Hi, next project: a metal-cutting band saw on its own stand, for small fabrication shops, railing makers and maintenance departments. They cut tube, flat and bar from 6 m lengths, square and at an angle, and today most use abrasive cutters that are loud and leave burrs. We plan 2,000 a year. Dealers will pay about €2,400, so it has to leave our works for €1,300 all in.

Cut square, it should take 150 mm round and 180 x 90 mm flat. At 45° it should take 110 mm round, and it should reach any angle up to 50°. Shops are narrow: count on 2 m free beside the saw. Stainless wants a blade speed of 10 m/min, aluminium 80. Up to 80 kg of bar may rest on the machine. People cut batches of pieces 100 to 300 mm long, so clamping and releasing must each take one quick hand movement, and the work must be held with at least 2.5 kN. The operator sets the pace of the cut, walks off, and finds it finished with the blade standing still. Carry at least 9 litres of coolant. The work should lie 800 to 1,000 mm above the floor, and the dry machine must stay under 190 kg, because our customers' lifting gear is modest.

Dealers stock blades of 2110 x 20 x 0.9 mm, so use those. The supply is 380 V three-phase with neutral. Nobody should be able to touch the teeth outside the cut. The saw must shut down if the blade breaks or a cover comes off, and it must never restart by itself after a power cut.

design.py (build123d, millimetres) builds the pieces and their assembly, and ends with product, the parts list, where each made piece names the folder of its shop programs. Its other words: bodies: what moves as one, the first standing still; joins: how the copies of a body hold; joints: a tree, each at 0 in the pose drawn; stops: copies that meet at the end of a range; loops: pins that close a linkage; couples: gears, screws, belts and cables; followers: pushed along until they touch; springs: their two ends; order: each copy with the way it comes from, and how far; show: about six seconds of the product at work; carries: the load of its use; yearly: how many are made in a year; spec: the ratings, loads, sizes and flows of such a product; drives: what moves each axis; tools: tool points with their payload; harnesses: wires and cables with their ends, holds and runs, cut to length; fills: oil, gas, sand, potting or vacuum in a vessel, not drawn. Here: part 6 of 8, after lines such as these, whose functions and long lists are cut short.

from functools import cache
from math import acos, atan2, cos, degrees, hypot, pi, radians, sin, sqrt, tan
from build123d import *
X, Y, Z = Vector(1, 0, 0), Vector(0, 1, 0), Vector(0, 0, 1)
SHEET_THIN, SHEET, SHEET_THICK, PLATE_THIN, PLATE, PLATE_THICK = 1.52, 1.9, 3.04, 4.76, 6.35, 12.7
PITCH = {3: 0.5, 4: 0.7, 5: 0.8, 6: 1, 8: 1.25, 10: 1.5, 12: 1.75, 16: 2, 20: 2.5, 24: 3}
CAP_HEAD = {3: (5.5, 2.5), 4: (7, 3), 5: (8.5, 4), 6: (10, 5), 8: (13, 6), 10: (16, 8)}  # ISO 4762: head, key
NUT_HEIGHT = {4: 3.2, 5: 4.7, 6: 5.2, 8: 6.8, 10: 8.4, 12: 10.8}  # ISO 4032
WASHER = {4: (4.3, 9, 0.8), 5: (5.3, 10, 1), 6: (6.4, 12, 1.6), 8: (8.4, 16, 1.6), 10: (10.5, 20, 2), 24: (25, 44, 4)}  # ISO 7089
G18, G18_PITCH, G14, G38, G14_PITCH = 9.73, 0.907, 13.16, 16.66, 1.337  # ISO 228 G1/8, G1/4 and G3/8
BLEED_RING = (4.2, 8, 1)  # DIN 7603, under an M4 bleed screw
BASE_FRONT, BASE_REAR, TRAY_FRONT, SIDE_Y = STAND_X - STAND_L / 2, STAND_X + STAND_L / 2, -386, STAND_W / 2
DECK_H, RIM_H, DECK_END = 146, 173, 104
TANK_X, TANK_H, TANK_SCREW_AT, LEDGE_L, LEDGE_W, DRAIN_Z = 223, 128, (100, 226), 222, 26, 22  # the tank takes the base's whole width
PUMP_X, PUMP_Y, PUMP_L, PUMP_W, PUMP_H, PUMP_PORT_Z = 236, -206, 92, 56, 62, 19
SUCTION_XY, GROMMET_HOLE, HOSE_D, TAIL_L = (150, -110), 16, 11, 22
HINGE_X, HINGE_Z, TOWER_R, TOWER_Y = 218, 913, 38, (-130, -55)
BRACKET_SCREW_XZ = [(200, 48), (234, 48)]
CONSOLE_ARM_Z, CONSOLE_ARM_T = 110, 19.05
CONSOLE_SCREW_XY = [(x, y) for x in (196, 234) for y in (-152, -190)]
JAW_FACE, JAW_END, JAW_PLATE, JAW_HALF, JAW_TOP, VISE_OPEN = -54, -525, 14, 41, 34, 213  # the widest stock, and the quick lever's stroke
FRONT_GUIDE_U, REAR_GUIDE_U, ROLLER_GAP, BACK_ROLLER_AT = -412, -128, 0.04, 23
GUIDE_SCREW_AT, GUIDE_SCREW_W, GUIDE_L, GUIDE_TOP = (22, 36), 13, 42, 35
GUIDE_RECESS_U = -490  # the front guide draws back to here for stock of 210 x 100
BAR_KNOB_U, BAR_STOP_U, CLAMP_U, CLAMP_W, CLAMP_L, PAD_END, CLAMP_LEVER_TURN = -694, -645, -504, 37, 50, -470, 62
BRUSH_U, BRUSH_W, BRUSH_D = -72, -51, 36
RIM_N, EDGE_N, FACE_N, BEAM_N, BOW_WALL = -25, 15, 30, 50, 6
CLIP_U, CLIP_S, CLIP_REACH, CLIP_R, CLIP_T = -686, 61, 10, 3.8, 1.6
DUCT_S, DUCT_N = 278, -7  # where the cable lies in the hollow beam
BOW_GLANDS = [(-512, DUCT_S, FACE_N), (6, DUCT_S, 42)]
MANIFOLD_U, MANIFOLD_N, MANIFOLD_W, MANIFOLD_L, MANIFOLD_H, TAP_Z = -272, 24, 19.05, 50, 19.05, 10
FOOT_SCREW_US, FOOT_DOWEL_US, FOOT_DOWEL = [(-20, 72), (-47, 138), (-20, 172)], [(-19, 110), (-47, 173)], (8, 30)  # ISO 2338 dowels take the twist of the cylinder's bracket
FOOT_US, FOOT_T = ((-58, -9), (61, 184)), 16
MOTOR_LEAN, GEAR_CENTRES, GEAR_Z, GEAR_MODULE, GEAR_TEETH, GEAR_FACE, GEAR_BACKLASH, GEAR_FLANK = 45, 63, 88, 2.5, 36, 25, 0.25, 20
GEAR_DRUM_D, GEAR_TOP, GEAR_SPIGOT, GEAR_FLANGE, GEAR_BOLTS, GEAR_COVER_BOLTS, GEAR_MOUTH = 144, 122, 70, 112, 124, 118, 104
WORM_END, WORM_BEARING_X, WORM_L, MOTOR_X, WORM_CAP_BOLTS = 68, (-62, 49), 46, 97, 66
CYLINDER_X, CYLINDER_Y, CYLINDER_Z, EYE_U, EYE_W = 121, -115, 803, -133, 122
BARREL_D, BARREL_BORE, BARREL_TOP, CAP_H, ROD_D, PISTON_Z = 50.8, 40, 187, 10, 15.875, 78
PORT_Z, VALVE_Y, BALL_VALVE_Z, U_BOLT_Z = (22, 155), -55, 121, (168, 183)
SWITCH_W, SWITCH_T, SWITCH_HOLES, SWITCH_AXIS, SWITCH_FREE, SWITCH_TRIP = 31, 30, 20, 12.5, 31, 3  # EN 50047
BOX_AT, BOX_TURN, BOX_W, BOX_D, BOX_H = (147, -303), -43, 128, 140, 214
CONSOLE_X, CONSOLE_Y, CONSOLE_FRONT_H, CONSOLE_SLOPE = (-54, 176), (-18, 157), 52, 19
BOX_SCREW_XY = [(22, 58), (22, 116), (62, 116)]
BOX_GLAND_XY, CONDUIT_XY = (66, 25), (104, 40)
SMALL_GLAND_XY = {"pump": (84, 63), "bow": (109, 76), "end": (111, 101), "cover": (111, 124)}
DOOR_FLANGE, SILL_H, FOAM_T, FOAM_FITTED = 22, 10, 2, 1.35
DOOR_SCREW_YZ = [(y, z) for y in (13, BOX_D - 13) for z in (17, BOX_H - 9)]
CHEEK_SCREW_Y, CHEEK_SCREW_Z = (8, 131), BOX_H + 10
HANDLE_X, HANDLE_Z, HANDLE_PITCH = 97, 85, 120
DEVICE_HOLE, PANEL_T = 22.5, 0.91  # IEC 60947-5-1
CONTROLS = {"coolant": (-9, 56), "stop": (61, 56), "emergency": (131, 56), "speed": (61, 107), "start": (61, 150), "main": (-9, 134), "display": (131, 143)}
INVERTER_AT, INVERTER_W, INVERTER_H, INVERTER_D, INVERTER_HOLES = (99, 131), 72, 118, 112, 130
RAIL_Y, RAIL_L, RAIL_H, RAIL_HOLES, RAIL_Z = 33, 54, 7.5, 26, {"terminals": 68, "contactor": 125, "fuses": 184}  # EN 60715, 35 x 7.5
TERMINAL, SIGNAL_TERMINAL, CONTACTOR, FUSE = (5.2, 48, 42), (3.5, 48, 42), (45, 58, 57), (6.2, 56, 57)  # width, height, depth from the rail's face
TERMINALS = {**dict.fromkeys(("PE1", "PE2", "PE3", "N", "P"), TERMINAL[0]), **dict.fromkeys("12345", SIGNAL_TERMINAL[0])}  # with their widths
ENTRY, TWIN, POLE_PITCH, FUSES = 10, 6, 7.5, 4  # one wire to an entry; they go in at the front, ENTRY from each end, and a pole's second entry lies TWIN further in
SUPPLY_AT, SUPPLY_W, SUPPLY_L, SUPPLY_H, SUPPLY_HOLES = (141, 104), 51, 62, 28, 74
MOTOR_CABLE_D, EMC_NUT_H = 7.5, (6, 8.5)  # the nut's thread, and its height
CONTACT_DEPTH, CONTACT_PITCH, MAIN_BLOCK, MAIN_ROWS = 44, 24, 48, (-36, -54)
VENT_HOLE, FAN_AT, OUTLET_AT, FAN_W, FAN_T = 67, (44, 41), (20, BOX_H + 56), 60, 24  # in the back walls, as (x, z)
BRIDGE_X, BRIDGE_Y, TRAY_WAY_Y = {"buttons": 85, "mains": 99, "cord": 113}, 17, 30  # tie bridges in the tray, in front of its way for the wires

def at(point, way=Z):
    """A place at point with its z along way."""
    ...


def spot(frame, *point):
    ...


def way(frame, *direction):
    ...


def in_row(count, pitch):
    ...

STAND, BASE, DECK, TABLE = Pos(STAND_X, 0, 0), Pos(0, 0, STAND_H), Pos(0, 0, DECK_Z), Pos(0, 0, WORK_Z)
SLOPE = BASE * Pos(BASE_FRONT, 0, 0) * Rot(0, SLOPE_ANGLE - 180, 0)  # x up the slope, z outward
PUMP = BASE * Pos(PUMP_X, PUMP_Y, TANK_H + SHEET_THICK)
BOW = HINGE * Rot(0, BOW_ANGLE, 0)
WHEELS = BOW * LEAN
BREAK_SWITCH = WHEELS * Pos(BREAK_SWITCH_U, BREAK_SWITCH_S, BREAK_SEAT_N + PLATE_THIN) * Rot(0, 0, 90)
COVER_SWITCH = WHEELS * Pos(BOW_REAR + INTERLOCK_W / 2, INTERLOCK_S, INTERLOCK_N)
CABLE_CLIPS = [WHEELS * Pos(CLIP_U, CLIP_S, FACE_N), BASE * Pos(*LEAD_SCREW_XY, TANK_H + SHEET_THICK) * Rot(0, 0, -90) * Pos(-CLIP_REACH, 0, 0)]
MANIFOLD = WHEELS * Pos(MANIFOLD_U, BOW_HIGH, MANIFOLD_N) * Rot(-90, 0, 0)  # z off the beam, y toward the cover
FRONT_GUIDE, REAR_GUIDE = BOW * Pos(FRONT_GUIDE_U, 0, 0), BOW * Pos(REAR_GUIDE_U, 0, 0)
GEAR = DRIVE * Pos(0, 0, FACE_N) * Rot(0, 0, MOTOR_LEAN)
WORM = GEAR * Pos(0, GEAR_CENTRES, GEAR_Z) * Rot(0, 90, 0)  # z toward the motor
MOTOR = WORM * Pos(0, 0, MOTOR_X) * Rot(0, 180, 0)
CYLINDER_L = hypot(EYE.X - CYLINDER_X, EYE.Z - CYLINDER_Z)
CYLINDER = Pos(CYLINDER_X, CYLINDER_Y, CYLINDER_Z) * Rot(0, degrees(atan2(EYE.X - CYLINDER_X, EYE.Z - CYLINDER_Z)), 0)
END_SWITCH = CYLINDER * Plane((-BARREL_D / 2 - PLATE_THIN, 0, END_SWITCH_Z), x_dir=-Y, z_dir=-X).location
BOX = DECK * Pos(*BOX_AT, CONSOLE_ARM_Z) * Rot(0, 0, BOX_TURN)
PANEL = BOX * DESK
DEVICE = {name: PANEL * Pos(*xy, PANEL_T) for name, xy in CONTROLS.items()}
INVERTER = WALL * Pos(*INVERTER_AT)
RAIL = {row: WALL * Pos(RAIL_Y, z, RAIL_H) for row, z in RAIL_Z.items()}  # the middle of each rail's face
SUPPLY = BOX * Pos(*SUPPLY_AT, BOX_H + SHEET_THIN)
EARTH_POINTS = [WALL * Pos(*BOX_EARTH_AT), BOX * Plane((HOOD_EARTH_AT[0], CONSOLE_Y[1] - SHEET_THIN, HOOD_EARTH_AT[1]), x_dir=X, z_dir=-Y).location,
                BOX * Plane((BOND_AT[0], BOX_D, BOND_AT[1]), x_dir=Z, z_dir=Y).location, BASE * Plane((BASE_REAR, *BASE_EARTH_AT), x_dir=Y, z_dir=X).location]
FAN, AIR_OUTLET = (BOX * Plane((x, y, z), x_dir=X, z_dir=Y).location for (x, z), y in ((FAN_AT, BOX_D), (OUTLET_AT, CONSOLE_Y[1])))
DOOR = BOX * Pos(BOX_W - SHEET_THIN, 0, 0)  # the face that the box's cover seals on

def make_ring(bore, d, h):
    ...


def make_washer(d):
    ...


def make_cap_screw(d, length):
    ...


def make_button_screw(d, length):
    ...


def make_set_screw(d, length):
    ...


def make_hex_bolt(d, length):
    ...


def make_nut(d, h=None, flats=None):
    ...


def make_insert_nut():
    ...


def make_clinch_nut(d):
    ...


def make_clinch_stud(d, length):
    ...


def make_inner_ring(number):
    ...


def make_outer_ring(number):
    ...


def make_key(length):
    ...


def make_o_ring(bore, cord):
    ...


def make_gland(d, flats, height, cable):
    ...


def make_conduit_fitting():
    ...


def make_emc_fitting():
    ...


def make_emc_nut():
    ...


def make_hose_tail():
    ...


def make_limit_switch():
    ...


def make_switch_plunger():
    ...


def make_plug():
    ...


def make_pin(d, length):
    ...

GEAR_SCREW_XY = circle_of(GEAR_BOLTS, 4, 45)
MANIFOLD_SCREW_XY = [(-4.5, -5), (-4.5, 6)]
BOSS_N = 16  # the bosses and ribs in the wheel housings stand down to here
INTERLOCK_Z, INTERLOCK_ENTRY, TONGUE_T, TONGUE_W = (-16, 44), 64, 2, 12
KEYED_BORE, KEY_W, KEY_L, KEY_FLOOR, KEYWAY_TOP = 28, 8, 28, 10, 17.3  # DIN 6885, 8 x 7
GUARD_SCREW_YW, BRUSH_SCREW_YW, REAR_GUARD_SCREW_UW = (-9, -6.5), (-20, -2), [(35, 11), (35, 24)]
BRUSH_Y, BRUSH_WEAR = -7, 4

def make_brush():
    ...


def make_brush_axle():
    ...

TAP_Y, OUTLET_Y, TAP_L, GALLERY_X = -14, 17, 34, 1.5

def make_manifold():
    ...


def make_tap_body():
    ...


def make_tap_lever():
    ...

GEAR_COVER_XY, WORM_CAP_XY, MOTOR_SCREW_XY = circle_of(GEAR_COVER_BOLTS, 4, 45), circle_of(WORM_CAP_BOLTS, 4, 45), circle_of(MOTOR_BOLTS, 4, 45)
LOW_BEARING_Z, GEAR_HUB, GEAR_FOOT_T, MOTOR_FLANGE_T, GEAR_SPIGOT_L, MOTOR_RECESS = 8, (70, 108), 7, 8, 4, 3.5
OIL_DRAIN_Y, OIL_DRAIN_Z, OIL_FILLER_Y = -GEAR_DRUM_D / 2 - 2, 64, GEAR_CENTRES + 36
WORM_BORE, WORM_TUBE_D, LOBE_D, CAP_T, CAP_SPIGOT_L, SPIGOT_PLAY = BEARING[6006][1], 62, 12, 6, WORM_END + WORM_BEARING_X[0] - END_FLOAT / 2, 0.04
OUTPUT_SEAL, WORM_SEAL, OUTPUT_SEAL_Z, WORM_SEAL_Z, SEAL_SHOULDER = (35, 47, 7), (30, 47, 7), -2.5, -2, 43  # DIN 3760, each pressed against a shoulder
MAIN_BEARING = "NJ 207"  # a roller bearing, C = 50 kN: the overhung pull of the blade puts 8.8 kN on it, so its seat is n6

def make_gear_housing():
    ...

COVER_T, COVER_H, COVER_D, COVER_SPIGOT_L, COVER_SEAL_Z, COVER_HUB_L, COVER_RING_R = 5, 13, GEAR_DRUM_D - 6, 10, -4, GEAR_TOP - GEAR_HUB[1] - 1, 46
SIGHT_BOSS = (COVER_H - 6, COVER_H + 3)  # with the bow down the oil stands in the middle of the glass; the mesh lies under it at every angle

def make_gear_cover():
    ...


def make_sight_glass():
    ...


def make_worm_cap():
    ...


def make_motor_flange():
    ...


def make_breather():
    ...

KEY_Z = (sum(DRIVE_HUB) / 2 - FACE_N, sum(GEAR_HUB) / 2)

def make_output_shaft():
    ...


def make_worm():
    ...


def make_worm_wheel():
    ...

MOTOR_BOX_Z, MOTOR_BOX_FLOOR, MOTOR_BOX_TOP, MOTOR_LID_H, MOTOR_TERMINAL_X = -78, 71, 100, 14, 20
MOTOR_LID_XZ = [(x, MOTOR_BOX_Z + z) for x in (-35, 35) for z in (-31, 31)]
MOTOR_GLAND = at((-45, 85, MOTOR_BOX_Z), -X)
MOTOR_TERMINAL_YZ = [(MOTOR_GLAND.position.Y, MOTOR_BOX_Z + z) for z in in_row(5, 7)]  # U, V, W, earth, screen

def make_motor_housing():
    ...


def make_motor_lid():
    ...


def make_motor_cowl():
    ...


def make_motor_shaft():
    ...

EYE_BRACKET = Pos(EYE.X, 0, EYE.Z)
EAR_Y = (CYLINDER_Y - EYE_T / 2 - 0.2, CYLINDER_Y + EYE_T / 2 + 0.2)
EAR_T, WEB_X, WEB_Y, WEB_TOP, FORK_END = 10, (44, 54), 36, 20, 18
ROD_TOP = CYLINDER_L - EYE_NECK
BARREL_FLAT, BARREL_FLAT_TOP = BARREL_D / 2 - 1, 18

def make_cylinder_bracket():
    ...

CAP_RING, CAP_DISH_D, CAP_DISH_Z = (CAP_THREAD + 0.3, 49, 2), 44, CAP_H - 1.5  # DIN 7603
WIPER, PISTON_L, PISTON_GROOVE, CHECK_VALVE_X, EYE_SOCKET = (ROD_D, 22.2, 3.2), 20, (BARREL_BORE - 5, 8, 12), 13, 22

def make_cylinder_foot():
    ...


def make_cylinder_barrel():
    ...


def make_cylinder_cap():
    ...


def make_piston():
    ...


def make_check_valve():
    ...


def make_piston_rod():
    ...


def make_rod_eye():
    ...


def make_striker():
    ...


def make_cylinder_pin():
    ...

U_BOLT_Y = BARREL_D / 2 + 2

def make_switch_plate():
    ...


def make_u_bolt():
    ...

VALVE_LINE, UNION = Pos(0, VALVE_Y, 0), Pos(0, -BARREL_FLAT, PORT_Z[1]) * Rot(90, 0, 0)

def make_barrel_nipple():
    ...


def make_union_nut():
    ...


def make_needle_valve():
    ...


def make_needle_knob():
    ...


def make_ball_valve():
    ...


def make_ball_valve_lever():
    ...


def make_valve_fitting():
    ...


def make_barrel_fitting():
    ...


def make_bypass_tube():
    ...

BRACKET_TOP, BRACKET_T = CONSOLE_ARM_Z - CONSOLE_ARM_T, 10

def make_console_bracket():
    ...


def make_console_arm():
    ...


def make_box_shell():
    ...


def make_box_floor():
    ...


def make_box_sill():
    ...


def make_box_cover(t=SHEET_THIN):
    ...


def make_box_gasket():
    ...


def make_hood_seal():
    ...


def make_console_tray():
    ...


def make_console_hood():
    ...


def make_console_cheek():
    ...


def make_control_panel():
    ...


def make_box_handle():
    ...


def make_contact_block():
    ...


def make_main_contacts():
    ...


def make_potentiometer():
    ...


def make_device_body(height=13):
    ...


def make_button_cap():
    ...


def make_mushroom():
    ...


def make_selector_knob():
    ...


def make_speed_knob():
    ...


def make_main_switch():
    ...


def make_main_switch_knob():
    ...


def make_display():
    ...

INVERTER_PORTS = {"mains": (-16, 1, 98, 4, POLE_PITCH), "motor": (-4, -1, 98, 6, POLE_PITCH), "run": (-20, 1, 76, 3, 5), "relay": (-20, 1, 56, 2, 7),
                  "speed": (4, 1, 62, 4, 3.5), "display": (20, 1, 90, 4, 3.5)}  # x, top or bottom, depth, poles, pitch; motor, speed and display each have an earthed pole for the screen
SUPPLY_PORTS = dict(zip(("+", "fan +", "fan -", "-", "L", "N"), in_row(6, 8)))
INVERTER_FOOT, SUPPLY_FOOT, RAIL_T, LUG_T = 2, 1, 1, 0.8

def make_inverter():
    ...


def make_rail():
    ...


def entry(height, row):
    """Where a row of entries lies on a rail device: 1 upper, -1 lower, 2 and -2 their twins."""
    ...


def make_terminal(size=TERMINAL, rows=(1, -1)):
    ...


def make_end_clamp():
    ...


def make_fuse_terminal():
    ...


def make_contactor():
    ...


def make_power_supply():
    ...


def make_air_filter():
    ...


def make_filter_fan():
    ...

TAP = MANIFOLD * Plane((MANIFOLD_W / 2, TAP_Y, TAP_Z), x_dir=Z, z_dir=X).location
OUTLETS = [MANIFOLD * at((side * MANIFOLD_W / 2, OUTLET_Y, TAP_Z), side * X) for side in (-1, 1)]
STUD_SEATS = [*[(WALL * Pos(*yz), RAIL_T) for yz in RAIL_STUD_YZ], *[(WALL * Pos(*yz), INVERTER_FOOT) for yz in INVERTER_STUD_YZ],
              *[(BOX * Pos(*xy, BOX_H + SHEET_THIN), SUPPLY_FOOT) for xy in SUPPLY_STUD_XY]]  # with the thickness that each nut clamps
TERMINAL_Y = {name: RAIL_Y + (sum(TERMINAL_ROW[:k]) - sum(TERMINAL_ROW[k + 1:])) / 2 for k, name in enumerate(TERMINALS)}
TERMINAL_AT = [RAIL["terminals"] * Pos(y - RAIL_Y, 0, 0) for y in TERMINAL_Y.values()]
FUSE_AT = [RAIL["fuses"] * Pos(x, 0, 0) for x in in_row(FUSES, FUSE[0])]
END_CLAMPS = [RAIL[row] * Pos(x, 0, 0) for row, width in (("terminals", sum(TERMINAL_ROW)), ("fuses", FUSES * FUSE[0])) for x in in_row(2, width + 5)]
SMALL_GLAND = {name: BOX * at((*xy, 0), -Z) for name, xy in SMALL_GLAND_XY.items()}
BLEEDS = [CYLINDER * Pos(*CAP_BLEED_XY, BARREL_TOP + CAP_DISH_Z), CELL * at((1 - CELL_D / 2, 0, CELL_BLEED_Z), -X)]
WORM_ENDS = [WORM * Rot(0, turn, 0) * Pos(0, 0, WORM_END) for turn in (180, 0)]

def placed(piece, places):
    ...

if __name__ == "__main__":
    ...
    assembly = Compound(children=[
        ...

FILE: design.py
        REAR_GUIDE * at((GUIDE_L + SHEET, *BRUSH_SCREW_YW), X) * make_hex_bolt(6, 10),  # Brush bracket screw-1
        BOW * at((BRUSH_U, BRUSH_Y, BRUSH_W), Y) * make_brush_axle(),  # Brush axle-1
        BOW * at((BRUSH_U, BRUSH_Y - SHEET, BRUSH_W), -Y) * make_nut(5),  # Brush nut-1
        BOW * at((BRUSH_U, 0, BRUSH_W), Y) * make_brush(),  # Chip brush-1
        # Coolant fittings
        MANIFOLD * make_manifold(),  # Manifold-1
        *placed(make_cap_screw(4, 25), [MANIFOLD * Pos(x, y, MANIFOLD_H) for x, y in MANIFOLD_SCREW_XY]),  # Manifold screw
        MANIFOLD * at((GALLERY_X, -MANIFOLD_L / 2 - 1, TAP_Z), -Y) * make_set_screw(6, 5),  # Manifold plug-1
        TAP * make_tap_body(),  # Coolant tap-1
        TAP * make_tap_lever(),  # Coolant tap lever-1
        *placed(make_hose_tail(), [*OUTLETS, TAP * Pos(0, 0, TAP_L)]),  # Manifold hose tail
        # Worm gear and motor
        GEAR * make_gear_housing(),  # Gear housing-1
        *placed(make_cap_screw(8, 25), [GEAR * Pos(x, y, GEAR_FOOT_T + WASHER[8][2]) for x, y in GEAR_SCREW_XY]),  # Gear screw
        *placed(make_washer(8), [GEAR * Pos(x, y, GEAR_FOOT_T) for x, y in GEAR_SCREW_XY]),  # Gear washer
        GEAR * Pos(0, 0, GEAR_TOP) * make_gear_cover(),  # Gear cover-1
        GEAR * Pos(0, 0, GEAR_TOP + SIGHT_BOSS[1]) * make_sight_glass(),  # Oil sight glass-1
        GEAR * Pos(0, 0, GEAR_TOP + COVER_SEAL_Z) * make_o_ring(GEAR_MOUTH - 4, 2),  # Gear cover seal-1
        *placed(make_cap_screw(6, 14), [GEAR * Pos(x, y, GEAR_TOP + COVER_T) for x, y in GEAR_COVER_XY]),  # Gear cover screw
        WORM_ENDS[0] * make_worm_cap(),  # Worm cap-1
        WORM_ENDS[1] * make_motor_flange(),  # Motor flange-1
        *placed(make_o_ring(WORM_BORE - 4, 2), [end * Pos(0, 0, -CAP_SPIGOT_L / 2) for end in WORM_ENDS]),  # Worm cap seal
        *placed(make_cap_screw(6, 16), [end * Pos(x, y, CAP_T) for end in WORM_ENDS for x, y in WORM_CAP_XY]),  # Worm cap screw
        GEAR * at((0, OIL_DRAIN_Y, OIL_DRAIN_Z), -Y) * make_plug(),  # Oil plug-1
        GEAR * at((0, OIL_FILLER_Y, GEAR_Z), Y) * make_breather(),  # Breather-1
        GEAR * Pos(0, 0, OUTPUT_SEAL_Z) * make_ring(*OUTPUT_SEAL),  # Output seal-1
        WORM_ENDS[1] * Pos(0, 0, WORM_SEAL_Z) * make_ring(*WORM_SEAL),  # Worm seal-1
        GEAR * make_output_shaft(),  # Output shaft-1
        *placed(make_key(KEY_L), [GEAR * Pos(KEY_FLOOR, 0, z) for z in KEY_Z]),  # Shaft key
        GEAR * make_worm_wheel(),  # Worm wheel-1
        GEAR * Pos(0, 0, LOW_BEARING_Z) * make_inner_ring(MAIN_BEARING),  # Main bearing inner-1
        GEAR * Pos(0, 0, LOW_BEARING_Z) * make_outer_ring(MAIN_BEARING),  # Main bearing outer-1
        GEAR * Pos(0, 0, GEAR_HUB[1]) * make_inner_ring(6205),  # Tail bearing inner-1
        GEAR * Pos(0, 0, GEAR_HUB[1]) * make_outer_ring(6205),  # Tail bearing outer-1
        WORM * make_worm(),  # Worm-1
        *placed(make_inner_ring(6006), [WORM * Pos(0, 0, z) for z in WORM_BEARING_X]),  # Worm bearing inner
        *placed(make_outer_ring(6006), [WORM * Pos(0, 0, z) for z in WORM_BEARING_X]),  # Worm bearing outer
        MOTOR * make_motor_housing(),  # Motor housing-1
        MOTOR * make_motor_cowl(),  # Motor cowl-1
        MOTOR * make_motor_shaft(),  # Motor shaft-1
        MOTOR * make_motor_lid(),  # Motor lid-1
        *placed(make_cap_screw(4, 20), [MOTOR * at((x, MOTOR_BOX_TOP + MOTOR_LID_H - 4, z), Y) for x, z in MOTOR_LID_XZ]),  # Motor lid screw
        MOTOR * MOTOR_GLAND * make_emc_fitting(),  # Motor gland-1
        *placed(make_hex_bolt(6, 16), [MOTOR * Pos(x, y, MOTOR_FLANGE_T) for x, y in MOTOR_SCREW_XY]),  # Motor bolt
        # Feed cylinder
        EYE_BRACKET * make_cylinder_bracket(),  # Cylinder bracket-1
        *placed(make_cap_screw(8, 30), [WHEELS * Pos(u, s, FACE_N + FOOT_T) for u, s in FOOT_SCREW_US]),  # Cylinder bracket screw
        *placed(make_pin(*FOOT_DOWEL), [WHEELS * Pos(u, s, BOSS_N + 1) for u, s in FOOT_DOWEL_US]),  # Cylinder bracket dowel
        BOW * at((EYE_U, EAR_Y[0] - EAR_T, EYE_W), -Y) * make_cap_screw(10, 40),  # Eye screw-1
        CYLINDER * at((0, 0, 0), -Y) * make_cylinder_pin(),  # Cylinder pin-1
        CYLINDER * at((0, -BARREL_FLAT - 0.2, 0), -Y) * make_insert_nut(),  # Cylinder nut-1
        CYLINDER * make_cylinder_foot(),  # Cylinder foot-1
        CYLINDER * make_cylinder_barrel(),  # Cylinder barrel-1
        CYLINDER * Pos(0, 0, BARREL_TOP) * make_cylinder_cap(),  # Cylinder cap-1
        CYLINDER * Pos(0, 0, BARREL_TOP) * make_ring(*CAP_RING),  # Cap seal-1
        *placed(make_ring(*BLEED_RING), BLEEDS),  # Bleed seal
        *placed(make_cap_screw(4, 6), [seat * Pos(0, 0, BLEED_RING[2]) for seat in BLEEDS]),  # Bleed screw
        CYLINDER * Pos(0, 0, BARREL_TOP) * make_o_ring(15.5, 2),  # Rod seal-1
        CYLINDER * Pos(0, 0, BARREL_TOP + CAP_DISH_Z - WIPER[2]) * make_ring(*WIPER),  # Rod wiper-1
        CYLINDER * make_piston_rod(),  # Piston rod-1
        CYLINDER * Pos(0, 0, PISTON_Z) * make_piston(),  # Piston-1
        CYLINDER * Pos(0, 0, PISTON_Z + PISTON_L / 2) * make_o_ring(34, 3),  # Piston seal-1
        CYLINDER * Pos(CHECK_VALVE_X, 0, PISTON_Z + 3) * make_check_valve(),  # Piston check valve-1
        CYLINDER * at((0, 0, PISTON_Z), -Z) * make_nut(10),  # Piston nut-1
        CYLINDER * Pos(0, 0, ROD_TOP) * make_striker(),  # Striker-1
        CYLINDER * Pos(0, 0, ROD_TOP + SHEET) * make_nut(10, 5),  # Eye nut-1
        CYLINDER * Pos(0, 0, CYLINDER_L) * make_rod_eye(),  # Rod eye-1
        CYLINDER * UNION * make_barrel_nipple(),  # Barrel nipple-1
        CYLINDER * make_needle_valve(),  # Needle valve-1
        CYLINDER * UNION * make_union_nut(),  # Needle valve nut-1
        CYLINDER * make_needle_knob(),  # Needle valve knob-1
        CYLINDER * make_ball_valve(),  # Ball valve-1
        CYLINDER * make_ball_valve_lever(),  # Ball valve lever-1
        CYLINDER * at((0, VALVE_Y, BALL_VALVE_Z - 20), -Z) * make_valve_fitting(),  # Valve fitting-1
        CYLINDER * at((0, -BARREL_FLAT, PORT_Z[0]), -Y) * make_barrel_fitting(),  # Barrel fitting-1
        CYLINDER * make_bypass_tube(),  # Bypass tube-1
        CYLINDER * make_switch_plate(),  # Switch plate-1
        *placed(make_u_bolt(), [CYLINDER * Pos(0, 0, z) for z in U_BOLT_Z]),  # U bolt
        *placed(make_nut(4), [CYLINDER * at((-BARREL_D / 2 - PLATE_THIN, side * U_BOLT_Y, z), -X) for side in (-1, 1) for z in U_BOLT_Z]),  # U bolt nut
        END_SWITCH * make_limit_switch(),  # End switch-1
        END_SWITCH * make_switch_plunger(),  # End switch plunger-1
        *placed(make_cap_screw(4, 35), [END_SWITCH * Pos(side * SWITCH_HOLES / 2, 0, SWITCH_T) for side in (-1, 1)]),  # End switch screw
        # Control box
        DECK * make_console_bracket(),  # Console bracket-1
        *placed(make_cap_screw(8, 25), [DECK * at((x, TOWER_Y[0] - BRACKET_T, z), -Y) for x, z in BRACKET_SCREW_XZ]),  # Console bracket screw
        DECK * Pos(0, 0, CONSOLE_ARM_Z) * make_console_arm(),  # Console arm-1
        *placed(make_cap_screw(8, 35), [DECK * Pos(x, y, CONSOLE_ARM_Z + WASHER[8][2]) for x, y in CONSOLE_SCREW_XY]),  # Console arm screw
        *placed(make_washer(8), [DECK * Pos(x, y, CONSOLE_ARM_Z) for x, y in CONSOLE_SCREW_XY]),  # Console arm washer
        BOX * make_box_floor(),  # Box floor-1
        BOX * make_box_shell(),  # Box shell-1
        *placed(make_cap_screw(6, 16), [BOX * Pos(x, y, SHEET_THICK) for x, y in BOX_SCREW_XY]),  # Box screw
        *placed(make_box_sill(), [DOOR * Pos(0, 0, z) for z in (SHEET_THICK, BOX_H - SILL_H)]),  # Box sill
        DOOR * make_box_gasket(),  # Box gasket-1
        DOOR * Pos(FOAM_FITTED, 0, 0) * make_box_cover(),  # Box cover-1
        *placed(make_clinch_nut(4), [BOX * at((BOX_W - 2 * SHEET_THIN, y, z), -X) for y, z in DOOR_SCREW_YZ]),  # Box cover nut
        *placed(make_button_screw(4, 8), [DOOR * at((FOAM_FITTED + SHEET_THIN, y, z), X) for y, z in DOOR_SCREW_YZ]),  # Box cover screw
        BOX * Pos(HANDLE_X, 0, HANDLE_Z) * make_box_handle(),  # Box handle-1
        *placed(make_cap_screw(6, 12), [BOX * at((HANDLE_X, SHEET_THIN, HANDLE_Z + side * HANDLE_PITCH / 2), Y) for side in (-1, 1)]),  # Box handle screw
        BOX * at((*BOX_GLAND_XY, 0), -Z) * make_gland(20, 23, 22, 10),  # Box gland-1
        BOX * Pos(*BOX_GLAND_XY, SHEET_THICK) * make_nut(20, 3, 24),  # Box gland nut-1
        BOX * at((*CONDUIT_XY, 0), -Z) * make_conduit_fitting(),  # Conduit gland-1
        BOX * Pos(*CONDUIT_XY, SHEET_THICK) * make_emc_nut(),  # Conduit gland nut-1
        BOX * make_console_tray(),  # Console tray-1
        BOX * make_console_hood(),  # Console hood-1
        *placed(make_console_cheek(), [BOX * Pos(x, 0, 0) for x in (CONSOLE_X[0], CONSOLE_X[1] - SHEET_THIN)]),  # Console cheek
        *placed(make_hood_seal(), [BOX * Pos(0, y, 0) for y in (CONSOLE_Y[0] + SHEET_THIN, CONSOLE_Y[1] - SHEET_THIN - FOAM_T)]),  # Hood seal
        *placed(make_clinch_nut(4), [BOX * at((x - side * 2 * SHEET_THIN, y, CHEEK_SCREW_Z), -side * X) for x, side in zip(CONSOLE_X, (-1, 1)) for y in CHEEK_SCREW_Y]),  # Console nut
        *placed(make_button_screw(4, 8), [BOX * at((x, y, CHEEK_SCREW_Z), side * X) for x, side in zip(CONSOLE_X, (-1, 1)) for y in CHEEK_SCREW_Y]),  # Console screw
        PANEL * make_control_panel(),  # Control panel-1
        DEVICE["start"] * make_device_body(),  # Start button-1
        DEVICE["start"] * make_button_cap(),  # Start button cap-1
        DEVICE["stop"] * make_device_body(),  # Stop button-1
        DEVICE["stop"] * make_button_cap(),  # Stop button cap-1
        DEVICE["emergency"] * Pos(0, 0, 0.5) * make_device_body(14),  # Emergency stop-1
        DEVICE["emergency"] * Pos(0, 0, 0.5) * make_mushroom(),  # Emergency stop head-1
        DEVICE["emergency"] * make_ring(DEVICE_HOLE, 46, 0.5),  # Emergency stop disc-1
        DEVICE["coolant"] * make_device_body(),  # Coolant switch-1
        DEVICE["coolant"] * make_selector_knob(),  # Coolant switch knob-1
        DEVICE["speed"] * make_potentiometer(),  # Speed potentiometer-1
        DEVICE["speed"] * make_speed_knob(),  # Speed knob-1
        DEVICE["main"] * make_main_switch(),  # Main switch-1
        DEVICE["main"] * make_main_switch_knob(),  # Main switch knob-1
        *placed(make_nut(22, 2.5, 26), [DEVICE[name] * at((0, 0, -PANEL_T - SHEET_THIN), -Z) for name in CONTROLS if name != "display"]),  # Device nut
        DEVICE["display"] * make_display(),  # Speed display-1
        *placed(make_contact_block(), [DEVICE["start"], DEVICE["coolant"]]),  # Make contact
        *placed(make_contact_block(), [DEVICE["stop"], DEVICE["emergency"] * Pos(0, 0, 0.5)]),  # Break contact
        DEVICE["main"] * make_main_contacts(),  # Main contacts-1
        # Electrics
        *placed(make_gland(12, 15, 19, 6), SMALL_GLAND.values()),  # Small gland
        *placed(make_nut(12, 2.8, 15), [BOX * Pos(*xy, SHEET_THICK) for xy in SMALL_GLAND_XY.values()]),  # Small gland nut
        *placed(make_clinch_stud(4, 8), [seat * Pos(0, 0, -SHEET_THIN) for seat, _ in STUD_SEATS]),  # Box stud
        *placed(make_nut(4), [seat * Pos(0, 0, t) for seat, t in STUD_SEATS]),  # Box stud nut
        *placed(make_clinch_stud(5, 15), [seat * Pos(0, 0, -t) for seat, t in zip(EARTH_POINTS, (SHEET_THIN, SHEET_THIN, SHEET_THIN, SHEET_THICK))]),  # Earth stud
        *placed(make_nut(5), [seat * Pos(0, 0, z) for z in (0, NUT_HEIGHT[5] + LUG_T) for seat in EARTH_POINTS]),  # Earth nut
        *placed(make_rail(), RAIL.values()),  # Mounting rail
        INVERTER * make_inverter(),  # Inverter-1
        RAIL["contactor"] * make_contactor(),  # Contactor-1
        *placed(make_fuse_terminal(), FUSE_AT[:3]),  # Motor fuse
        FUSE_AT[3] * make_fuse_terminal(),  # Control fuse-1
        *placed(make_terminal(), TERMINAL_AT[:3]),  # Earth terminal
        *placed(make_terminal(rows=(1, 2, -1)), TERMINAL_AT[3:5]),  # Terminal
        *placed(make_terminal(SIGNAL_TERMINAL), TERMINAL_AT[5:]),  # Signal terminal
        *placed(make_end_clamp(), END_CLAMPS),  # End clamp
        SUPPLY * make_power_supply(),  # Power supply-1
        FAN * make_filter_fan(),  # Filter fan-1
        AIR_OUTLET * make_air_filter(),  # Outlet filter-1
    ])


# ---- The product
IRON, S235, DC01, C45, FREE, BEARING_STEEL = "cast iron", "mild steel S235", "steel DC01", "steel C45", "free-cutting steel 11SMnPb30", "bearing steel 100Cr6"
S355, A380 = "structural steel S355", "aluminium A380"
BLACK, GREY, DARK, GEAR_BLACK, YELLOW = "#1b1b1c paint", "#c6c7c7 paint", "#454547 paint", "#262628 paint", "#f5bd08 paint"
OXIDE, DARK_PLASTIC, RED, DEVICE_GREY = "blackened steel", "#3c3c3e plastic", "#e0301e plastic", "#b4b6b8 plastic"


def thread(male, d, start, end, pitch=None):
    return {"male": male, "d": d, "pitch": pitch or PITCH[d], "from": list(start), "to": list(end)}


def axial(male, d, start, end, pitch=None):
    """A thread on the piece's z axis."""
    return thread(male, d, (0, 0, start), (0, 0, end), pitch)


def made(folder, material, finish, *threads):
    return {"folder": folder, "material": material, "finish": finish, **({"threads": list(threads)} if threads else {})}


def standard(name, finish=OXIDE):
    return {"bought": name, "finish": finish}


def bought(name, material, finish, grams, threads=None, **more):
    return {"bought": name, "material": material, "finish": finish, "grams": grams, **({"threads": threads} if threads else {}), **more}


def every(name, last, first=1):
    return [f"{name}-{k}" for k in range(first, last + 1)]


def joint(name, kind, on, moves, frame, point, axis, span=None, **more):
    return {"name": name, "type": kind, "on": on, "moves": moves, "at": list(spot(frame, *point)), "axis": list(way(frame, *axis)), **({"range": list(span)} if span else {}), **more}


def put(copies, source=None, travel=60, **more):
    return {"put": [copies] if isinstance(copies, str) else copies, **({"from": list(source), "travel": travel} if source is not None else {}), **more}


def led(copies, *moves):
    return put(copies, path=[list(move) for move in moves])


def group(name, *steps):
    return {"group": name, "steps": list(steps)}


MOTOR_NAME, GAUGE_NAME, NEEDLE_NAME = "IEC induction motor 80 B14, 0.95 kW, 2800 rpm, 380 V", "pressure gauge 63, 0 to 100 bar, G1/4 below", "angle needle valve G1/4 with union nut"
START_NAME, STOP_NAME, EMERGENCY_NAME = "push button 22 mm, 1 NO, 240 V 3 A", "push button 22 mm, 1 NC, 240 V 3 A", "emergency stop switch 22 mm, head 40, 1 NC, 240 V 3 A"
SELECTOR_NAME, SPEED_NAME, MAIN_NAME = "selector switch 22 mm, 2 positions, 240 V 3 A", "potentiometer 22 mm, 10 kOhm, with knob", "lockable rotary main switch, 4 poles, 400 V 20 A"
BARREL_THREAD = [thread(True, 22, (0, 0, 0), (0, 0, -14), 1)]
PLUG = bought("screw plug DIN 908 G1/4", "steel", "zinc steel", 13, [thread(True, G14, (0, 0, 0), (0, 0, -8), G14_PITCH)])
TAIL = bought("hose tail G1/8 x 8", "brass", "brass", 11, [thread(True, G18, (0, 0, 0), (0, 0, -7), G18_PITCH)])
GLAND = bought("cable gland M16x1.5", "PA6", "black plastic", 8, [thread(True, 16, (0, 0, 0), (0, 0, -8), 1.5)])
CONDUIT_THREAD = [thread(True, 25, (0, 0, 0), (0, 0, -8), 1.5)]
HANDLE = bought("taper handle 22 x 66, bore 8.4", "bakelite", "black plastic", 20)
ROLLER_BEARING_NAME = "cylindrical roller bearing NJ 207 E C3, 35 x 72 x 17"
SWITCH = bought("compact position switch EN 50047 with roller and gland, 1 NC and 1 NO, 240 V 3 A", "PA6-GF30", "#2c2c2e plastic", 80)
PLUNGER = bought(SWITCH["bought"], "stainless steel", OXIDE, 10)

# Ways of the bow (U, W), of the wheel plane (S, N), of the motor, the cylinder and the control box
U, W, S, N = way(BOW, 1, 0, 0), way(BOW, 0, 0, 1), way(WHEELS, 0, 1, 0), way(WHEELS, 0, 0, 1)
TO_MOTOR, TO_WORM, ROD_UP, ROD_BACK = way(GEAR, 1, 0, 0), way(GEAR, 0, 1, 0), way(CYLINDER, 0, 0, 1), way(CYLINDER, 1, 0, 0)
BOX_RIGHT, BOX_BACK, PANEL_UP, SLOPE_OUT = way(BOX, 1, 0, 0), way(BOX, 0, 1, 0), way(PANEL, 0, 0, 1), way(SLOPE, 0, 0, 1)

VISE_RANGE = (-VISE_OPEN - JAW_FACE, -JAW_FACE)
GUIDE_RANGE = (GUIDE_RECESS_U + GUIDE_L - FRONT_GUIDE_U, CLAMP_U - CLAMP_L / 2 - BAR_STOP_U - CAP_HEAD[6][0] / 2)
MOTOR_TORQUE, TOP_SPEED = 3.24, 90  # N m; m/min

# ---- Wiring
CONTACT_BLOCKS = [*every("Make contact", 2), *every("Break contact", 2), "Main contacts-1"]
TERMINAL_COPIES = dict(zip(TERMINALS, every("Earth terminal", 3) + every("Terminal", 2) + every("Signal terminal", 5)))
FUSE_Y = [RAIL_Y + y for y in in_row(FUSES, FUSE[0])]
ON_RAILS = [[*TERMINAL_COPIES.values(), *every("End clamp", 2)], ["Contactor-1"], [*every("Motor fuse", 3), "Control fuse-1", *every("End clamp", 4, 3)]]
POWER, LINE, NEUTRAL, EARTH, CONTROL = "1 mm2 black 600 V", "0.75 mm2 red 600 V", "0.75 mm2 light blue 600 V", "1.5 mm2 green-yellow", "0.5 mm2 dark blue 600 V"
MAINS_AMPS, MOTOR_AMPS, PUMP_AMPS, COIL_AMPS, SIGNAL_AMPS = 3.5, 2.3, 0.3, 0.15, 0.01
WIRED = "Filter fan-1"  # the open box is wired after this step; then the hood, tipped forward on its service loops
PHASES, MOTOR_PHASES, PHASE_COLOURS = ("L1", "L2", "L3"), ("U", "V", "W"), ("brown", "black", "grey")


def port(copy, frame, pins, out=Z, by="ferrule"):
    """A harness end with its pins, numbered from 1, at those points of the frame."""
    points = [spot(frame, *pin) for pin in pins]
    return {"on": copy, "by": by, "at": list(sum(points, Vector()) / len(points)), "out": list(way(frame, *out)), **({"pins": {str(k + 1): list(p) for k, p in enumerate(points)}} if points[1:] else {})}

def terminal(row, name):
    return port(TERMINAL_COPIES[name], RAIL["terminals"], [(TERMINAL_Y[name] - RAIL_Y, entry(TERMINAL[1], row), TERMINAL[2])])


def contactor(row, *poles):
    """Poles 1 to 4 are the main contacts, 5 the auxiliary contact, 6 the coil."""
    return port("Contactor-1", RAIL["contactor"], [(in_row(6, POLE_PITCH)[k - 1], entry(CONTACTOR[1], row), CONTACTOR[2]) for k in poles])


def fuse(row, number):
    return port(ON_RAILS[2][number - 1], RAIL["fuses"], [(FUSE_Y[number - 1] - RAIL_Y, entry(FUSE[1], row), FUSE[2])])


def inverter(name, *poles):
    x, end, depth, count, pitch = INVERTER_PORTS[name]
    return port("Inverter-1", INVERTER, [(x + in_row(count, pitch)[k - 1], end * INVERTER_H / 2, depth) for k in poles], end * Y)


def main_switch(row, *poles):
    return port("Main contacts-1", DEVICE["main"], [(MAIN_BLOCK / 2, in_row(4, POLE_PITCH)[k - 1], MAIN_ROWS[row]) for k in poles], X)


def contact(device, side):
    copy = CONTACT_BLOCKS[("start", "coolant", "stop", "emergency").index(device)]
    return port(copy, DEVICE[device], [(0, side * CONTACT_PITCH / 2, -CONTACT_DEPTH)], -Z)


def supply(name):
    return port("Power supply-1", SUPPLY, [(-SUPPLY_W / 2, SUPPLY_PORTS[name], SUPPLY_H - ENTRY)], -X)


def earth_lug(k, out):
    return {**port(f"Earth stud-{k + 1}", EARTH_POINTS[k], [(0, 0, NUT_HEIGHT[5])], out, "ring M5"), "row": list(way(EARTH_POINTS[k], 0, 0, 1))}


def hold(frame, point, along, **more):
    return {"at": list(spot(frame, *point)), "along": list(way(frame, *along)), **more}


def clipped(k):
    return hold(CABLE_CLIPS[k], (0, 0, CLIP_R), Y, by=f"Cable clip-{k + 1}")


def tied(bridge, d):
    """A bundle of that diameter, tied to a bridge of the console's tray."""
    return hold(BOX, (BRIDGE_X[bridge], BRIDGE_Y, BOX_H + SHEET_THIN + d / 2), -Y, tie="Console tray-1")


def behind(bridge):
    """Where its bundle comes up through the tray."""
    return BRIDGE_X[bridge], TRAY_WAY_Y + 18, BOX_H + 7


def lead(frame, *points):
    return [list(spot(frame, *point)) for point in points]


def before(end, x):
    """The point of the box that lies straight in front of a rail device's entry."""
    return (x, *tuple(spot(BOX.inverse(), *end["at"]))[1:])


def bent(start, end, *points):
    """A run that is bent by hand through points of the box."""
    return {"via": [start, *lead(BOX, *points), end], "dressed": True}


def link(name, nets, size, amps, start, end, *points):
    """Wires side by side from one device to another; a plain number at either end of the points is how far to the right they leave the rail."""
    first, *middle, last = points
    points = [before(start, first) if isinstance(first, int) else first, *middle, before(end, last) if isinstance(last, int) else last]
    return {"name": name, "after": WIRED, "ends": {"a": start, "b": end}, "runs": [bent("a", "b", *points)],
            "wires": [[net, f"a.{k + 1}", f"b.{k + 1}", size, amps] for k, net in enumerate(nets.split())]}


def loom(name, bridge, d, below, above, wires):
    """From the box to the hood. The wires of each end below are bent through its points up to the tray; each end above has a service loop of a length, led through its points."""
    return {"name": name, "after": WIRED, "ends": {key: end for key, (end, *_) in {**below, **above}.items()}, "holds": {"tie": tied(bridge, d)}, "wires": wires,
            "runs": [*[bent(key, "tie", *[before(end, p) if isinstance(p, int) else p for p in points], behind(bridge)) for key, (end, *points) in below.items()],
                     *[{"via": ["tie", length, *lead(BOX, *points), key], **({"cover": "spiral"} if "pins" in end else {})} for key, (end, length, *points) in above.items()]]}


def cable(name, kind, d, cores, start, end, *via):
    """A cable whose cores, (net, colour, amps), keep their order from end to end."""
    return {"name": name, "after": WIRED, "ends": {"a": start, "b": end}, "runs": [["a", *via, "b"]], "cables": [{"kind": kind, "d": d, "from": "a", "to": "b", "cores": numbered(cores)}]}


def hose(name, kind, start, end, *via, **more):
    """Coolant hose between two barbed tails, each given as (copy, frame, point, out)."""
    ends = {key: port(copy, frame, [point], out, "fitting") for key, (copy, frame, point, out) in zip("ab", (start, end))}
    return {"name": name, "ends": ends, "runs": [["a", *via, "b"]], "cables": [{"kind": kind, "d": HOSE_D, "from": "a", "to": "b"}], **more}


def numbered(cores):
    return [[net, str(k + 1), str(k + 1), colour, amps] for k, (net, colour, amps) in enumerate(cores)]


def to_terminals(name, cores, start, gland, row, holds, *runs):
    """A cable of 0.75 mm2 whose runs lead from "a" to a small "gland"; behind it each core, (net, colour, amps, terminal), goes on alone to its terminal in that row."""
    (x, y), level = SMALL_GLAND_XY[gland], RAIL_Z["terminals"] + entry(TERMINAL[1], row)
    return {"name": name, "after": WIRED,
            "ends": {"a": start, "strip": hold(BOX, (x, y, 10), Z, by="strip", body="swivel"), **{f"X{to}": terminal(row, to) for *_, to in cores}},
            "holds": {**holds, "gland": hold(SMALL_GLAND[gland], (0, 0, 8), -Z, by=f"Small gland-{list(SMALL_GLAND).index(gland) + 1}")},
            "runs": [*runs, ["gland", 18, "strip"], *[bent("strip", f"X{to}", (x, y, 26), (x, TERMINAL_Y[to], 38), (x, TERMINAL_Y[to], level)) for *_, to in cores]],
            "cables": [{"kind": f"{len(cores)}x0.75 cable", "d": 6, "from": "a", "to": "strip", "cores": numbered([core[:3] for core in cores])}],
            "wires": [[net, f"strip.{k + 1}", f"X{to}.1", f"0.75 mm2 {colour} 600 V", amps] for k, (net, colour, amps, to) in enumerate(cores)]}


SCREEN = ("SCREEN", "clear", 0)  # a screen's drain wire, sleeved
MAINS_CORES = [*[(net, colour, MAINS_AMPS) for net, colour in zip(PHASES, PHASE_COLOURS)], ("N", "blue", PUMP_AMPS), ("PE", "green-yellow", 0)]
MOTOR_CORES = [("PE", "green-yellow", 0), *[(net, colour, MOTOR_AMPS) for net, colour in zip(MOTOR_PHASES, PHASE_COLOURS)], SCREEN]
HARNESSES = [
    {"name": "Supply cord", "after": WIRED,
     "ends": {"mains": {"by": "open", "at": list(spot(BASE, BASE_REAR + 40, 20, -200)), "out": list(Z)}, "strip": hold(BOX, (*BOX_GLAND_XY, 12), Z, by="strip", body="swivel"),
              "switch": main_switch(0, 1, 2, 3, 4), "earth": terminal(-1, "PE1")},
     "holds": {"gland": hold(BOX, (*BOX_GLAND_XY, -10), Z, by="Box gland-1"), "tie": tied("cord", 8.6)},
     "runs": [["mains", 655, *lead(BASE, (BASE_REAR + 28, -150, 60)), *lead(BOX, (128, 124, -100), (92, 70, -76)), "gland", 22, "strip"],
              {**bent("strip", "tie", (66, 25, 28), (116, 12, 60), (116, 12, 150), (113, 48, 180), behind("cord")), "cover": "sleeve"},
              {"via": ["tie", 280, *lead(BOX, (108, -4, 238), (100, 70, 262), (78, 118, 250)), "switch"], "cover": "sleeve"},
              bent("strip", "earth", (66, 25, 26), (96, 13, 26), (96, 13, 54))],
     "cables": [{"kind": "5x1.5 cable", "d": 10, "from": "mains", "to": "strip", "cores": numbered(MAINS_CORES)}],
     "wires": [[net, f"strip.{k + 1}", "earth.1" if net == "PE" else f"switch.{k + 1}", f"1.5 mm2 {colour}", amps] for k, (net, colour, amps) in enumerate(MAINS_CORES)]},
    {"name": "Motor cable", "after": WIRED,
     "ends": {"motor": port("Motor housing-1", MOTOR, [(MOTOR_TERMINAL_X, y, z) for y, z in MOTOR_TERMINAL_YZ], -X), "inverter": inverter("motor", 1, 2, 3, 4, 5),
              "upper": hold(MOTOR * MOTOR_GLAND, (0, 0, -12), Z, by="strip", body="bow"), "lower": hold(BOX, (*CONDUIT_XY, 14), Z, by="strip", body="swivel")},
     "holds": {"entry": hold(MOTOR * MOTOR_GLAND, (0, 0, 20), Z, by="Motor gland-1"), "gland": hold(BOX, (*CONDUIT_XY, -20), Z, by="Conduit gland-1")},
     "runs": [["motor", 50, "upper"], ["upper", 32, "entry"],
              {"via": ["entry", 1115, *lead(WHEELS, (135, 358, -18), (210, 340, -8), (265, 275, 20)), *lead(DECK, (535, 60, 160), (520, -130, 30), (490, -245, -25), (425, -355, -35), (328, -392, -5)), "gland"], "cover": "conduit 19"},
              ["gland", 34, "lower"], bent("lower", "inverter", (104, 40, 34), (100, 91, 42))],
     "cables": [{"kind": "4x1 screened cable", "d": MOTOR_CABLE_D, "from": "upper", "to": "lower", "cores": numbered(MOTOR_CORES)}],
     "wires": [[net, f"{strip}.{k + 1}", to, f"1 mm2 {colour}", amps] for k, (net, colour, amps) in enumerate(MOTOR_CORES) for strip, to in (("upper", f"motor.{(4, 1, 2, 3, 5)[k]}"), ("lower", f"inverter.{k + 1}"))]},
    to_terminals("Pump cable", [("PE", "green-yellow", 0, "PE3"), ("N1", "blue", PUMP_AMPS, "N"), ("PUMP", "brown", PUMP_AMPS, "P")],
                 port("Coolant pump-1", PUMP, [(30, PUMP_W / 2, 14)], Y, "lead"), "pump", -1, {"clip": clipped(1)},
                 ["a", 55, "clip"], {"via": ["clip", 345, *lead(BASE, (330, -155, 175), (325, -240, 195), (280, -305, 185)), "gland"], "cover": "sleeve"}),
    to_terminals("End switch cable", [("RUN1", "brown", SIGNAL_AMPS, "4"), ("RUN2", "black", SIGNAL_AMPS, "5")], port("End switch-1", END_SWITCH, [(0, -62, 19)], -Y, "lead"), "end", -1, {},
                 ["a", 435, *lead(CYLINDER, (-16, -38, 72)), *lead(DECK, (178, -163, 34), (240, -166, 34), (295, -235, 58)), "gland"]),
    to_terminals("Cover switch cable", [("SAFE1", "brown", COIL_AMPS, "1"), ("SAFE2", "black", COIL_AMPS, "2")], port("Cover switch-1", COVER_SWITCH, [(0, 0, INTERLOCK_ENTRY)], Z, "lead"), "cover", -1, {},
                 ["a", 530, *lead(COVER_SWITCH, (-25, -25, 120)), *lead(DECK, (425, -105, 105), (362, -238, 40)), "gland"]),
    to_terminals("Break switch cable", [("SAFE2", "brown", COIL_AMPS, "2"), ("COIL", "black", COIL_AMPS, "3")], port("Break switch-1", BREAK_SWITCH, [(0, -62, 19)], -Y, "lead"), "bow", 1,
                 {"clip": clipped(0), **{key: hold(WHEELS * Pos(*BOW_GLANDS[k]), (0, 0, 10), side * Z, by=f"Bow gland-{k + 1}") for k, (key, side) in enumerate((("front", -1), ("rear", 1)))}},
                 {"via": ["a", *lead(WHEELS, (-608, 159, 96), (-608, 115, 98), (-666, 115, 90), (-666, 32, 73), (-686, 32, 34)), "clip",
                          *lead(WHEELS, (-682, 110, 35), (-682, 208, 36), (-640, 246, 52), (-570, 272, 76), (*BOW_GLANDS[0][:2], 78)), "front",
                          *lead(WHEELS, *[(u, s, DUCT_N) for u, s, _ in BOW_GLANDS]), "rear"], "dressed": True},
                 ["rear", 755, *lead(WHEELS, (36, 288, 85), (102, 232, 38), (160, 130, 42)), *lead(DECK, (350, -150, 60)), "gland"]),
    {"name": "Base earth", "after": WIRED, "ends": {"a": earth_lug(2, -X), "b": earth_lug(3, -X)},
     "runs": [["a", 335, *lead(BASE, (350, -250, 190), (385, -170, 150)), "b"]], "wires": [["PE", "a.1", "b.1", "4 mm2 green-yellow flex", 0]]},
    loom("Mains loom", "mains", 9,
         {**{f"F{k}": (fuse(1, k), 88, (99, 52, 200)) for k in (1, 2, 3)}, "N": (terminal(1, "N"), 104, (99, 50, 190)), "earth": (terminal(1, "PE1"), 104, (104, 14, 160), (99, 50, 190)),
          "pole": (contactor(-1, 4), 101, (99, 50, 190)), "relay": (inverter("relay", 1), (58, 76, 210), (99, 68, 218))},
         {"switch": (main_switch(1, 1, 2, 3, 4), 265, (90, -4, 236), (34, 40, 240), (50, 110, 235)), "hood": (earth_lug(1, -Y), 240, (99, -2, 236), (92, 70, 250), (92, 135, 226)),
          "in": (contact("coolant", 1), 215, (85, -2, 232), (20, 10, 245), (12, 70, 224)), "out": (contact("coolant", -1), 195, (85, -2, 230), (0, 0, 240), (-25, 25, 224))},
         [*[[f"L{k}1", f"switch.{k}", f"F{k}.1", POWER, MAINS_AMPS] for k in (1, 2, 3)], ["N1", "switch.4", "N.1", NEUTRAL, PUMP_AMPS], ["PE", "earth.1", "hood.1", EARTH, 0],
          ["L34", "pole.1", "in.1", LINE, PUMP_AMPS], ["L35", "out.1", "relay.1", LINE, PUMP_AMPS]]),
    loom("Button loom", "buttons", 7.4,
         {"supply": (supply("+"), (98, 84, 233), (85, 68, 224)), "X1": (terminal(1, "1"), 96, (96, 50, 110), (85, 50, 190)), "X5": (terminal(1, "5"), 96, (96, 53, 110), (85, 50, 190)),
          "aux": (contactor(2, 5), 88, (85, 50, 190)), "inputs": (inverter("run", 2, 3), (78, 82, 218))},
         {"e1": (contact("emergency", 1), 180, (95, -2, 234), (150, 15, 245), (150, 60, 226)), "e2": (contact("emergency", -1), 160, (95, -2, 232), (155, 5, 240), (150, 35, 224)),
          "s1": (contact("stop", 1), 170, (78, -2, 234), (35, 20, 255), (42, 66, 228)), "s2": (contact("stop", -1), 150, (78, -2, 232), (30, 8, 245), (42, 40, 224)),
          "g1": (contact("start", 1), 250, (85, -2, 236), (86, 70, 268), (82, 140, 255)), "g2": (contact("start", -1), 235, (85, -2, 238), (84, 70, 272), (80, 125, 252))},
         [[net, f"{a}.{pin}", f"{b}.1", CONTROL, amps] for net, a, pin, b, amps in (
             ("+24V", "supply", 1, "e1", COIL_AMPS), ("SAFE1", "X1", 1, "e2", COIL_AMPS), ("RUN2", "X5", 1, "s1", SIGNAL_AMPS), ("STOP", "inputs", 2, "s2", SIGNAL_AMPS),
             ("+24VI", "aux", 1, "g1", SIGNAL_AMPS), ("START", "inputs", 1, "g2", SIGNAL_AMPS))]),
    *[link(f"Contactor feed {k}", f"L{k}2", POWER, MAINS_AMPS, fuse(-1, k), contactor(1, k), 82, 82) for k in (1, 2, 3)],
    link("Inverter feed", "L13 L23 L33", POWER, MAINS_AMPS, contactor(-1, 1, 2, 3), inverter("mains", 1, 2, 3), 110, (110, 57, 140), (107, 57, 214), (100, 79, 216)),
    link("Control fuse feed", "L32", POWER, PUMP_AMPS, contactor(2, 3), fuse(1, 4), 91, 91),
    link("Control line", "L30", LINE, PUMP_AMPS, fuse(-1, 4), contactor(1, 4), 82, 82),
    link("Supply line", "L30", LINE, PUMP_AMPS, contactor(2, 4), supply("L"), 94, (90, 58, 205), (97, 116, 233)),
    link("Supply neutral", "N1", NEUTRAL, PUMP_AMPS, terminal(2, "N"), supply("N"), 119, (119, 112, 110), (119, 112, 200), (102, 124, 208), (102, 124, 233)),
    link("Pump line", "PUMP", LINE, PUMP_AMPS, terminal(1, "P"), inverter("relay", 2), 72, (72, 59, 94), (58, 59, 112), (58, 59, 207), (58, 82, 207)),
    link("Coil line", "COIL", CONTROL, COIL_AMPS, terminal(-1, "3"), contactor(1, 6), 90, (90, 54, 95), 82),
    link("Coil return", "0V", CONTROL, COIL_AMPS, contactor(-2, 6), supply("-"), 80, (80, 59, 130), (84, 59, 205), (99, 108, 233)),
    link("Control earth", "0V>PE", "0.75 mm2 green-yellow", 0, contactor(-1, 6), terminal(1, "PE2"), 86, 86),
    link("Run feed", "+24VI", CONTROL, SIGNAL_AMPS, contactor(1, 5), inverter("run", 1), 79, (76, 56, 207), (78, 74, 207)),
    link("Run line", "RUN1", CONTROL, SIGNAL_AMPS, contactor(-1, 5), terminal(1, "4"), 80, 80),
    link("Fan lead", "+24V 0V", "AWG24 black 600 V", 0.1, port("Filter fan-1", FAN, [(FAN_W / 2, y, 6 - FAN_T) for y in (19, 21)], X, "lead"),
         port("Power supply-1", SUPPLY, [(-SUPPLY_W / 2, SUPPLY_PORTS[pin], SUPPLY_H - ENTRY) for pin in ("fan +", "fan -")], -X), (96, 122, 21), (119, 128, 60), (119, 100, 200), (98, 98, 210), (98, 96, 233)),
    link("Box earth", "PE", EARTH, 0, terminal(-1, "PE2"), earth_lug(0, -X), 68, (54, 42, 26), (10, 48, 24)),
    link("Inverter earth", "PE", EARTH, 0, terminal(1, "PE3"), inverter("motor", 6), 92, (92, 50, 44), (98, 114, 44)),
    cable("Speed cable", "3x0.25 screened cable", 4.8, [("+10V", "brown", SIGNAL_AMPS), ("SET", "green", SIGNAL_AMPS), ("GND", "white", SIGNAL_AMPS), SCREEN],
          port("Speed potentiometer-1", DEVICE["speed"], [(x, 0, -CONTACT_DEPTH) for x in in_row(4, 3.5)], -Z), inverter("speed", 1, 2, 3, 4), 260, *lead(BOX, (40, 95, 225), (5, 85, 245), (25, 80, 275), (55, 88, 250))),
    cable("Display cable", "3x0.25 screened cable", 4.8, [("+24VI", "brown", 0.02), ("SPEED", "green", SIGNAL_AMPS), ("GND", "white", 0.02), SCREEN],
          port("Speed display-1", DEVICE["display"], [(0, y, -24) for y in in_row(4, 3.5)], -Z), inverter("display", 1, 2, 3, 4), 300, *lead(BOX, (155, 110, 255), (150, 70, 275), (110, 85, 290), (94, 112, 260))),
    hose("Suction hose", "black rubber hose", ("Suction strainer-1", BASE, (*SUCTION_XY, SHEET_THICK + 44), Z), ("Coolant pump-1", PUMP, (-82, -6, PUMP_PORT_Z), -X),
         232, *lead(BASE, (*SUCTION_XY, TANK_H), (DECK_END + 14, -170, 148)), after="Suction strainer-1"),
